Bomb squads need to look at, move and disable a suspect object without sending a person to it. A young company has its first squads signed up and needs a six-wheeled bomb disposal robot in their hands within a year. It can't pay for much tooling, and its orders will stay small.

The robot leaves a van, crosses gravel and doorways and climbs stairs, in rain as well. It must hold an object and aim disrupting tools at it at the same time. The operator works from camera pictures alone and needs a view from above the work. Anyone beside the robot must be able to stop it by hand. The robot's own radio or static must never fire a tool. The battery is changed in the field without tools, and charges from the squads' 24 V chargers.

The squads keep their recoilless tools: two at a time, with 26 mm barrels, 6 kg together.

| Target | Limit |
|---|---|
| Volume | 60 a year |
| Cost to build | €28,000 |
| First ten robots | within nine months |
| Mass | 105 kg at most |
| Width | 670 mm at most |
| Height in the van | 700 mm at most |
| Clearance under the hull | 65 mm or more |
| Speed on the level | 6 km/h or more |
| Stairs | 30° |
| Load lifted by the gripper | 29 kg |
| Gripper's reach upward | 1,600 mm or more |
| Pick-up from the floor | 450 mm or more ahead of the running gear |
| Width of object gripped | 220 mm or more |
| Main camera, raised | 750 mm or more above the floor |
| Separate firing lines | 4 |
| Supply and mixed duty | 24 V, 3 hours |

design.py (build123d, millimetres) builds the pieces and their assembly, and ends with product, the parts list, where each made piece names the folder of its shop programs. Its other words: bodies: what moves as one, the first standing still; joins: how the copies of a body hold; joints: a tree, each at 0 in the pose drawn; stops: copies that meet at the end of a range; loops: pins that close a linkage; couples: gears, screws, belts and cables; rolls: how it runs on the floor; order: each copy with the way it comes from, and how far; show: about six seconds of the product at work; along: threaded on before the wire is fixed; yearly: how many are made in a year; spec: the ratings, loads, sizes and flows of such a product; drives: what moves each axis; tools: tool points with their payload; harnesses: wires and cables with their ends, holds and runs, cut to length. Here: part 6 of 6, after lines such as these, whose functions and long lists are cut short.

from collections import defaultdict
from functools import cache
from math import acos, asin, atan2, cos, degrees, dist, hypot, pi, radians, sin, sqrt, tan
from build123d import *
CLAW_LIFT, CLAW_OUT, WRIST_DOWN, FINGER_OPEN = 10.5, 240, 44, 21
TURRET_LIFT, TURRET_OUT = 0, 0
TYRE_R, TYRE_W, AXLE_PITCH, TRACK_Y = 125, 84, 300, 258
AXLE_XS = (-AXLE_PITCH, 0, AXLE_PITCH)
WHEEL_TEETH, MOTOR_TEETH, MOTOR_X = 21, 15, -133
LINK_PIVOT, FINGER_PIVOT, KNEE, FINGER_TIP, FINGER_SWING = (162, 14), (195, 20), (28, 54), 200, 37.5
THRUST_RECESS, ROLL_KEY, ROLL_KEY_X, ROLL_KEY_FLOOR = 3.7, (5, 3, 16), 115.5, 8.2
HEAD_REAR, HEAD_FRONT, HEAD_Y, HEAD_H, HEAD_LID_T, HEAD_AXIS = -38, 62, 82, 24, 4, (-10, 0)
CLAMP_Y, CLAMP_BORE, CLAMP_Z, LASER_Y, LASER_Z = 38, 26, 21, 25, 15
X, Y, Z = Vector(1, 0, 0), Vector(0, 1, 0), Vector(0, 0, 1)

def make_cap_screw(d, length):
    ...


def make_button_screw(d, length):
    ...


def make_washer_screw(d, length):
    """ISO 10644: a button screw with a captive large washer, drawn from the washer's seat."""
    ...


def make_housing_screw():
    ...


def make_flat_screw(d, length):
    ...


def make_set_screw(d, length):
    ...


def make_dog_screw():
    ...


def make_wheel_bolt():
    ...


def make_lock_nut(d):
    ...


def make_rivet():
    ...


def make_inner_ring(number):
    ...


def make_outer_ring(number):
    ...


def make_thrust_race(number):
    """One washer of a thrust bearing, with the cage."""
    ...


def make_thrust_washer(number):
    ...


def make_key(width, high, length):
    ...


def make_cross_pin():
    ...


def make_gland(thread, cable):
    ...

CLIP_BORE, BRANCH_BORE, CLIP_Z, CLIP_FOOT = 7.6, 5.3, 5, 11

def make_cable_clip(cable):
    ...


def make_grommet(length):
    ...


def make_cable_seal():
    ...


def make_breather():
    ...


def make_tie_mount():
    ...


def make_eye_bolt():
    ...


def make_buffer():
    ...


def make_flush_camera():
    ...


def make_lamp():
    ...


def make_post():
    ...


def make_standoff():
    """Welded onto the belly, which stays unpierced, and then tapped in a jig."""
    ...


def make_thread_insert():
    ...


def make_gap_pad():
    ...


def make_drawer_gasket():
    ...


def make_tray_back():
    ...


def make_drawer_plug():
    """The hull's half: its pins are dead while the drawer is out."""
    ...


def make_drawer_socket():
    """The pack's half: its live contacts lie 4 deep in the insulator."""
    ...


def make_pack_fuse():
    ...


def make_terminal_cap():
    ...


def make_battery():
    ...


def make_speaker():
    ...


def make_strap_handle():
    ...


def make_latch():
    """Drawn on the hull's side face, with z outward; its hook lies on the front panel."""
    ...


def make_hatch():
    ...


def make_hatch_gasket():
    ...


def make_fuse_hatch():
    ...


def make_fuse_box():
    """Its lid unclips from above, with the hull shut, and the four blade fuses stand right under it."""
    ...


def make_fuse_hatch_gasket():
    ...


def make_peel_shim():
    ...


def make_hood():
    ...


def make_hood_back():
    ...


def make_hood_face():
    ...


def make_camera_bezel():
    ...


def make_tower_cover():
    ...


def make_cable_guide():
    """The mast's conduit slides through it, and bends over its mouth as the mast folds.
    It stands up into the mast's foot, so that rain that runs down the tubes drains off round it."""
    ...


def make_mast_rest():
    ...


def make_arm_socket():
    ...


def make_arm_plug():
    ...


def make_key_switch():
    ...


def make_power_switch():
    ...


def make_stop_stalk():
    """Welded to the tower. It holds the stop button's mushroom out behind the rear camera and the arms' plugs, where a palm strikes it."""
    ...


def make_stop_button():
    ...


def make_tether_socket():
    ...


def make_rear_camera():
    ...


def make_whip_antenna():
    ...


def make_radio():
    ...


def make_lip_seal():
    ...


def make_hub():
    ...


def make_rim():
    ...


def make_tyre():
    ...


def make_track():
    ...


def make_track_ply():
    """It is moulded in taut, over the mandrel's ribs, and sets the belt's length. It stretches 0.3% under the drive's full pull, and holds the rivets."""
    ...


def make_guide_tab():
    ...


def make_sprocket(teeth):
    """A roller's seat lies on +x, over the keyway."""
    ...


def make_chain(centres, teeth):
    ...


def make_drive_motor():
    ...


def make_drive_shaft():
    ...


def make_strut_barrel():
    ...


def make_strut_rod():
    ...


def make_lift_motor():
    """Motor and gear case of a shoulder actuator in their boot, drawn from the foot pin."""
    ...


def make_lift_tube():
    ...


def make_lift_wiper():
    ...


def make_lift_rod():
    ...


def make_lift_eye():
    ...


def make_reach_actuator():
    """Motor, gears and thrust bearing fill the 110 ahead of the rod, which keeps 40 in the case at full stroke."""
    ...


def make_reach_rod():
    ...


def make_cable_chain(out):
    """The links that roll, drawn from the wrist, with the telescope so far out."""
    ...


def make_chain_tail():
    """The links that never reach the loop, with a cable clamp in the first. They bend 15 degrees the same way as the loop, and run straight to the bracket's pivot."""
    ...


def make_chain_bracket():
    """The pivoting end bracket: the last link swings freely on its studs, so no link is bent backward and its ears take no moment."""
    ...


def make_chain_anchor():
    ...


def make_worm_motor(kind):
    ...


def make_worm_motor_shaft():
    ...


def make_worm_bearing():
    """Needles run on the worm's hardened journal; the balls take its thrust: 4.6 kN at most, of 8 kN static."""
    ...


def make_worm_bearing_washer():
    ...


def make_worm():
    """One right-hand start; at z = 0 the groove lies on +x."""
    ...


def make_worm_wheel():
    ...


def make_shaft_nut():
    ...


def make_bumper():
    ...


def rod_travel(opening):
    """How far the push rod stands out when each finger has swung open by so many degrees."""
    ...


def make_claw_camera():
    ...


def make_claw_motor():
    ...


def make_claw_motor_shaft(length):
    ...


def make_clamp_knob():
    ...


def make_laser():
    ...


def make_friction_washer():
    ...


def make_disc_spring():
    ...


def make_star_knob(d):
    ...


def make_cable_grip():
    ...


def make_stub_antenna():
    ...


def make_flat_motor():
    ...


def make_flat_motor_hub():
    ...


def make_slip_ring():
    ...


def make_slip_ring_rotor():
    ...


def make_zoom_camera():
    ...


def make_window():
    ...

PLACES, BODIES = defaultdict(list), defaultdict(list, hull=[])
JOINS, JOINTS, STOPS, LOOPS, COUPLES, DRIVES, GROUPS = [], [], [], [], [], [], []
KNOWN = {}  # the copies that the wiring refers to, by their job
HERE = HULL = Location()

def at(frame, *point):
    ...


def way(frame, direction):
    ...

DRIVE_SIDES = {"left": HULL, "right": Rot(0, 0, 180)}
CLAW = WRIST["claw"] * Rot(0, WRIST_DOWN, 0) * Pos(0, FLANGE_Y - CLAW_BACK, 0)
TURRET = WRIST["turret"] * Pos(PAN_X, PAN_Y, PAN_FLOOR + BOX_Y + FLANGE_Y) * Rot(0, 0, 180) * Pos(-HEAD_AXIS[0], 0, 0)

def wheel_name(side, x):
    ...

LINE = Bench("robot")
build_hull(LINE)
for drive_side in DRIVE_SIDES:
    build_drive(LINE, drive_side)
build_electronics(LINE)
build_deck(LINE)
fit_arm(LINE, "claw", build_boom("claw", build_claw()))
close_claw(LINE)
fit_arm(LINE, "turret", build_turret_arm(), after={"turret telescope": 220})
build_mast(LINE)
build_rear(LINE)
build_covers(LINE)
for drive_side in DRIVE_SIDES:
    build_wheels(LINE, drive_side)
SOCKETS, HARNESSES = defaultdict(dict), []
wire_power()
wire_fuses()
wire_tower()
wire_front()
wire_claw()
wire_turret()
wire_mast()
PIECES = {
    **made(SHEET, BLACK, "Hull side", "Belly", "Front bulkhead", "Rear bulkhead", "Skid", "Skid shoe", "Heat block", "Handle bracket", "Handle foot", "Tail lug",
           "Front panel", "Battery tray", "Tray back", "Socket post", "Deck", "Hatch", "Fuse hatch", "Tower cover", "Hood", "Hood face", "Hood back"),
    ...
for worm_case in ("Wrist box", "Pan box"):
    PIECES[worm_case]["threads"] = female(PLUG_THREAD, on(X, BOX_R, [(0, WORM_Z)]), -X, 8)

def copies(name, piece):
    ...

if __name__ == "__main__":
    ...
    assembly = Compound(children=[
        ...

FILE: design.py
        *copies("Tray back", make_tray_back()),  # Tray back
        *copies("Drawer gasket", make_drawer_gasket()),  # Drawer gasket
        *copies("Hood", make_hood()),  # Hood
        *copies("Hood face", make_hood_face()),  # Hood face
        *copies("Hood back", make_hood_back()),  # Hood back
        *copies("Camera bezel", make_camera_bezel()),  # Camera bezel
        *copies("Hatch", make_hatch()),  # Hatch
        *copies("Hatch gasket", make_hatch_gasket()),  # Hatch gasket
        *copies("Fuse hatch", make_fuse_hatch()),  # Fuse hatch
        *copies("Fuse hatch gasket", make_fuse_hatch_gasket()),  # Fuse hatch gasket
        *copies("Tower cover", make_tower_cover()),  # Tower cover
        *copies("Hub", make_hub()),  # Hub
        *copies("Track", make_track()),  # Track
        *copies("Guide tab", make_guide_tab()),  # Guide tab
        *copies("Standoff", make_standoff()),  # Standoff
        *copies("Stop stalk", make_stop_stalk()),  # Stop stalk
        *copies("Cable guide", make_cable_guide()),  # Cable guide
        *copies("Cable grip", make_cable_grip()),  # Cable grip
        *copies("Thread insert", make_thread_insert()),  # Thread insert
        *copies("Peel shim", make_peel_shim()),  # Peel shim
        *copies("Fuse box", make_fuse_box()),  # Fuse box
        *copies("Charge socket", make_tether_socket()),  # Charge socket
        *copies("Lip seal", make_lip_seal()),  # Lip seal
        *copies("Housing screw", make_housing_screw()),  # Housing screw
        *copies("Wheel sprocket", make_sprocket(WHEEL_TEETH)),  # Wheel sprocket
        *copies("Drive motor", make_drive_motor()),  # Drive motor
        *copies("Drive shaft", make_drive_shaft()),  # Drive shaft
        *copies("Motor sprocket", make_sprocket(MOTOR_TEETH)),  # Motor sprocket
        *copies("Wheel chain", make_chain(AXLE_PITCH, WHEEL_TEETH)),  # Wheel chain
        *copies("Motor chain", make_chain(-MOTOR_X, MOTOR_TEETH)),  # Motor chain
        *copies("Drawer plug", make_drawer_plug()),  # Drawer plug
        *copies("Gap pad", make_gap_pad()),  # Gap pad
        *copies("Radio", make_radio()),  # Radio
        *copies("Mast rest", make_mast_rest()),  # Mast rest
        *copies("Cable seal", make_cable_seal()),  # Cable seal
        *copies("Breather", make_breather()),  # Breather
        *copies("Tie mount", make_tie_mount()),  # Tie mount
        *copies("Buffer", make_buffer()),  # Buffer
        *copies("Arm socket", make_arm_socket()),  # Arm socket
        *copies("Small gland", make_gland(12, 3.5)),  # Small gland
        *copies("Red post", make_post()),  # Red post
        *copies("Black post", make_post()),  # Black post
        *copies("Tether socket", make_tether_socket()),  # Tether socket
        *copies("Stop button", make_stop_button()),  # Stop button
        *copies("Rear camera", make_rear_camera()),  # Rear camera
        *copies("Power switch", make_power_switch()),  # Power switch
        *copies("Key switch", make_key_switch()),  # Key switch
        *copies("Worm bearing", make_worm_bearing()),  # Worm bearing
        *copies("Worm bearing washer", make_worm_bearing_washer()),  # Worm bearing washer
        *copies("Wrist motor", make_worm_motor("Wrist")),  # Wrist motor
        *copies("Wrist motor shaft", make_worm_motor_shaft()),  # Wrist motor shaft
        *copies("Grommet", make_grommet(4)),  # Grommet
        *copies("Small clip", make_cable_clip(BRANCH_BORE)),  # Small clip
        *copies("Worm wheel", make_worm_wheel()),  # Worm wheel
        *copies("Shaft nut", make_shaft_nut()),  # Shaft nut
        *copies("Worm", make_worm()),  # Worm
        *copies("Cable clip", make_cable_clip(CLIP_BORE)),  # Cable clip
        *copies("Bumper", make_bumper()),  # Bumper
        *copies("Roll motor", make_claw_motor()),  # Roll motor
        *copies("Roll motor shaft", make_claw_motor_shaft(19)),  # Roll motor shaft
        *copies("Grip motor", make_claw_motor()),  # Grip motor
        *copies("Grip motor shaft", make_claw_motor_shaft(14)),  # Grip motor shaft
        *copies("Dog screw", make_dog_screw()),  # Dog screw
        *copies("Reach actuator", make_reach_actuator()),  # Reach actuator
        *copies("Reach rod", make_reach_rod()),  # Reach rod
        *copies("Cross pin", make_cross_pin()),  # Cross pin
        *copies("Chain anchor", make_chain_anchor()),  # Chain anchor
        *copies("Chain tail", make_chain_tail()),  # Chain tail
        *copies("Chain bracket", make_chain_bracket()),  # Chain bracket
        *copies("Claw cable chain", make_cable_chain(CLAW_OUT)),  # Claw cable chain
        *copies("Arm plug", make_arm_plug()),  # Arm plug
        *copies("Lift motor", make_lift_motor()),  # Lift motor
        *copies("Lift tube", make_lift_tube()),  # Lift tube
        *copies("Lift wiper", make_lift_wiper()),  # Lift wiper
        *copies("Lift rod", make_lift_rod()),  # Lift rod
        *copies("Lift eye", make_lift_eye()),  # Lift eye
        *copies("Claw camera", make_claw_camera()),  # Claw camera
        *copies("Long grommet", make_grommet(10)),  # Long grommet
        *copies("Tilt motor", make_worm_motor("Wrist")),  # Tilt motor
        *copies("Tilt motor shaft", make_worm_motor_shaft()),  # Tilt motor shaft
        *copies("Turret cable chain", make_cable_chain(TURRET_OUT)),  # Turret cable chain
        *copies("Pan motor", make_worm_motor("Pan")),  # Pan motor
        *copies("Pan motor shaft", make_worm_motor_shaft()),  # Pan motor shaft
        *copies("Flush camera", make_flush_camera()),  # Flush camera
        *copies("Lamp", make_lamp()),  # Lamp
        *copies("Clamp knob", make_clamp_knob()),  # Clamp knob
        *copies("Laser", make_laser()),  # Laser
        *copies("Stub antenna", make_stub_antenna()),  # Stub antenna
        *copies("Star knob", make_star_knob(6)),  # Star knob
        *copies("Flat motor", make_flat_motor()),  # Flat motor
        *copies("Flat motor hub", make_flat_motor_hub()),  # Flat motor hub
        *copies("Slip ring", make_slip_ring()),  # Slip ring
        *copies("Slip ring rotor", make_slip_ring_rotor()),  # Slip ring rotor
        *copies("Zoom camera", make_zoom_camera()),  # Zoom camera
        *copies("Window", make_window()),  # Window
        *copies("Friction washer", make_friction_washer()),  # Friction washer
        *copies("Disc spring", make_disc_spring()),  # Disc spring
        *copies("Lock knob", make_star_knob(8)),  # Lock knob
        *copies("Whip antenna", make_whip_antenna()),  # Whip antenna
        *copies("Eye bolt", make_eye_bolt()),  # Eye bolt
        *copies("Strut barrel", make_strut_barrel()),  # Strut barrel
        *copies("Strut rod", make_strut_rod()),  # Strut rod
        *copies("Speaker", make_speaker()),  # Speaker
        *copies("Strap handle", make_strap_handle()),  # Strap handle
        *copies("Drawer socket", make_drawer_socket()),  # Drawer socket
        *copies("Battery", make_battery()),  # Battery
        *copies("Pack fuse", make_pack_fuse()),  # Pack fuse
        *copies("Terminal cap", make_terminal_cap()),  # Terminal cap
        *copies("Latch", make_latch()),  # Latch
        *copies("Rim", make_rim()),  # Rim
        *copies("Tyre", make_tyre()),  # Tyre
        *copies("Wheel bolt", make_wheel_bolt()),  # Wheel bolt
        *copies("Track ply", make_track_ply()),  # Track ply
        *copies("Rivet", make_rivet()),  # Rivet
        *copies("Bearing 6204 inner", make_inner_ring(6204)),  # Bearing 6204 inner
        *copies("Bearing 6204 outer", make_outer_ring(6204)),  # Bearing 6204 outer
        *copies("Bearing 6700 inner", make_inner_ring(6700)),  # Bearing 6700 inner
        *copies("Bearing 6700 outer", make_outer_ring(6700)),  # Bearing 6700 outer
        *copies("Bearing 6804 inner", make_inner_ring(6804)),  # Bearing 6804 inner
        *copies("Bearing 6804 outer", make_outer_ring(6804)),  # Bearing 6804 outer
        *copies("Bearing 6805 inner", make_inner_ring(6805)),  # Bearing 6805 inner
        *copies("Bearing 6805 outer", make_outer_ring(6805)),  # Bearing 6805 outer
        *copies("Button screw M3x5", make_button_screw(3, 5)),  # Button screw M3x5
        *copies("Button screw M3x6", make_button_screw(3, 6)),  # Button screw M3x6
        *copies("Button screw M3x8", make_button_screw(3, 8)),  # Button screw M3x8
        *copies("Button screw M3x10", make_button_screw(3, 10)),  # Button screw M3x10
        *copies("Button screw M4x6", make_button_screw(4, 6)),  # Button screw M4x6
        *copies("Button screw M4x8", make_button_screw(4, 8)),  # Button screw M4x8
        *copies("Button screw M4x10", make_button_screw(4, 10)),  # Button screw M4x10
        *copies("Button screw M4x12", make_button_screw(4, 12)),  # Button screw M4x12
        *copies("Button screw M4x16", make_button_screw(4, 16)),  # Button screw M4x16
        *copies("Button screw M4x20", make_button_screw(4, 20)),  # Button screw M4x20
        *copies("Button screw M4x22", make_button_screw(4, 22)),  # Button screw M4x22
        *copies("Button screw M5x10", make_button_screw(5, 10)),  # Button screw M5x10
        *copies("Button screw M5x12", make_button_screw(5, 12)),  # Button screw M5x12
        *copies("Button screw M5x16", make_button_screw(5, 16)),  # Button screw M5x16
        *copies("Button screw M6x12", make_button_screw(6, 12)),  # Button screw M6x12
        *copies("Button screw M6x20", make_button_screw(6, 20)),  # Button screw M6x20
        *copies("Button screw M6x30", make_button_screw(6, 30)),  # Button screw M6x30
        *copies("Button screw M8x8", make_button_screw(8, 8)),  # Button screw M8x8
        *copies("Button screw M8x20", make_button_screw(8, 20)),  # Button screw M8x20
        *copies("Button screw M8x35", make_button_screw(8, 35)),  # Button screw M8x35
        *copies("Button screw M8x60", make_button_screw(8, 60)),  # Button screw M8x60
        *copies("Cap screw M3x8", make_cap_screw(3, 8)),  # Cap screw M3x8
        *copies("Cap screw M3x10", make_cap_screw(3, 10)),  # Cap screw M3x10
        *copies("Cap screw M3x22", make_cap_screw(3, 22)),  # Cap screw M3x22
        *copies("Cap screw M3x25", make_cap_screw(3, 25)),  # Cap screw M3x25
        *copies("Cap screw M4x12", make_cap_screw(4, 12)),  # Cap screw M4x12
        *copies("Cap screw M5x10", make_cap_screw(5, 10)),  # Cap screw M5x10
        *copies("Cap screw M6x8", make_cap_screw(6, 8)),  # Cap screw M6x8
        *copies("Cap screw M6x35", make_cap_screw(6, 35)),  # Cap screw M6x35
        *copies("Cap screw M8x25", make_cap_screw(8, 25)),  # Cap screw M8x25
        *copies("Cap screw M8x60", make_cap_screw(8, 60)),  # Cap screw M8x60
        *copies("Cap screw M8x80", make_cap_screw(8, 80)),  # Cap screw M8x80
        *copies("Flat screw M3x6", make_flat_screw(3, 6)),  # Flat screw M3x6
        *copies("Flat screw M3x8", make_flat_screw(3, 8)),  # Flat screw M3x8
        *copies("Flat screw M3x10", make_flat_screw(3, 10)),  # Flat screw M3x10
        *copies("Flat screw M3x12", make_flat_screw(3, 12)),  # Flat screw M3x12
        *copies("Flat screw M4x10", make_flat_screw(4, 10)),  # Flat screw M4x10
        *copies("Flat screw M6x12", make_flat_screw(6, 12)),  # Flat screw M6x12
        *copies("Gland M12", make_gland(12, 5)),  # Gland M12
        *copies("Gland M16", make_gland(16, CLIP_BORE)),  # Gland M16
        *copies("Key 5x3x16", make_key(*ROLL_KEY)),  # Key 5x3x16
        *copies("Key 6x6x28", make_key(6, 6, 28)),  # Key 6x6x28
        *copies("Key 6x6x36", make_key(6, 6, 36)),  # Key 6x6x36
        *copies("Key 6x6x45", make_key(6, 6, 45)),  # Key 6x6x45
        *copies("Key 8x7x25", make_key(8, 7, 25)),  # Key 8x7x25
        *copies("Lock nut M4", make_lock_nut(4)),  # Lock nut M4
        *copies("Lock nut M6", make_lock_nut(6)),  # Lock nut M6
        *copies("Lock nut M8", make_lock_nut(8)),  # Lock nut M8
        *copies("Set screw M4x4", make_set_screw(4, 4)),  # Set screw M4x4
        *copies("Set screw M5x6", make_set_screw(5, 6)),  # Set screw M5x6
        *copies("Thrust race AXK15", make_thrust_race("AXK15")),  # Thrust race AXK15
        *copies("Thrust race F10", make_thrust_race("F10")),  # Thrust race F10
        *copies("Thrust washer AXK15", make_thrust_washer("AXK15")),  # Thrust washer AXK15
        *copies("Thrust washer F10", make_thrust_washer("F10")),  # Thrust washer F10
        *copies("Washer screw M6x12", make_washer_screw(6, 12)),  # Washer screw M6x12
        *copies("Washer screw M6x16", make_washer_screw(6, 16)),  # Washer screw M6x16
        *copies("Washer screw M8x16", make_washer_screw(8, 16)),  # Washer screw M8x16
    ])

SHUT = round(0.3 - rod_travel(FINGER_OPEN), 1)
SHOW_AXES = ("roll", "claw shoulder", "claw telescope", "wrist pitch", "claw roll", "grip",
             "turret shoulder", "turret telescope", "turret tilt", "turret rotation", "camera pan", "camera tilt")
SHOW_POSES = [(1.2, 250, 0, 0, 0, 0, 10, 0, 0, 0, 0, -35, 0),
              (1.3, 250, -6, 80, 20, 90, 10, 0, 0, 0, 0, 0, 25),
              (0.6, 250, -6, 80, 20, 90, SHUT, 0, 0, 0, 0, 0, 25),
              (1.4, 250, 45, -60, 70, 90, SHUT, 0, 0, 0, 0, 0, -15),
              (1.6, 250, 45, -60, 70, 90, SHUT, 25, 150, 45, -180, 0, 0),
              (1.0, 0, 45, -60, 70, 90, SHUT, 25, 150, 45, -180, 180, 0)]
product = {
    "name": "Six-wheeled bomb disposal robot",
    "yearly": 60,
    "pieces": PIECES,
    "bodies": BODIES,
    "joins": JOINS,
    "joints": JOINTS,
    "stops": STOPS,
    "loops": LOOPS,
    "couples": COUPLES,
    "drives": DRIVES,
    # the tyres roll on the tracks, and the tracks on the floor
    "rolls": {"along": way(HULL, X), "wheels": [[name, KNOWN[name]] for side in DRIVE_SIDES for name in (wheel_name(side, x) for x in AXLE_XS)]},
    "tools": [{"on": "Crosshead-1", "at": at(CLAW, FINGER_PIVOT[0] + 175, 0, 0), "payload_kg": 29},  # at work the full load hangs under the wrist
              {"on": "Turret lid-1", "at": at(TURRET, 0, 0, HEAD_H + HEAD_LID_T + CLAMP_Z), "payload_kg": 6}],  # two recoilless tools
    "harnesses": HARNESSES,
    "order": GROUPS + LINE.steps,
    "show": [{"move": dict(zip(SHOW_AXES, pose)), "seconds": seconds} for seconds, *pose in SHOW_POSES],
    "spec": {"grams": 89000, "size": [606, None, None], "volts": 24, "run_hours": 3},
}
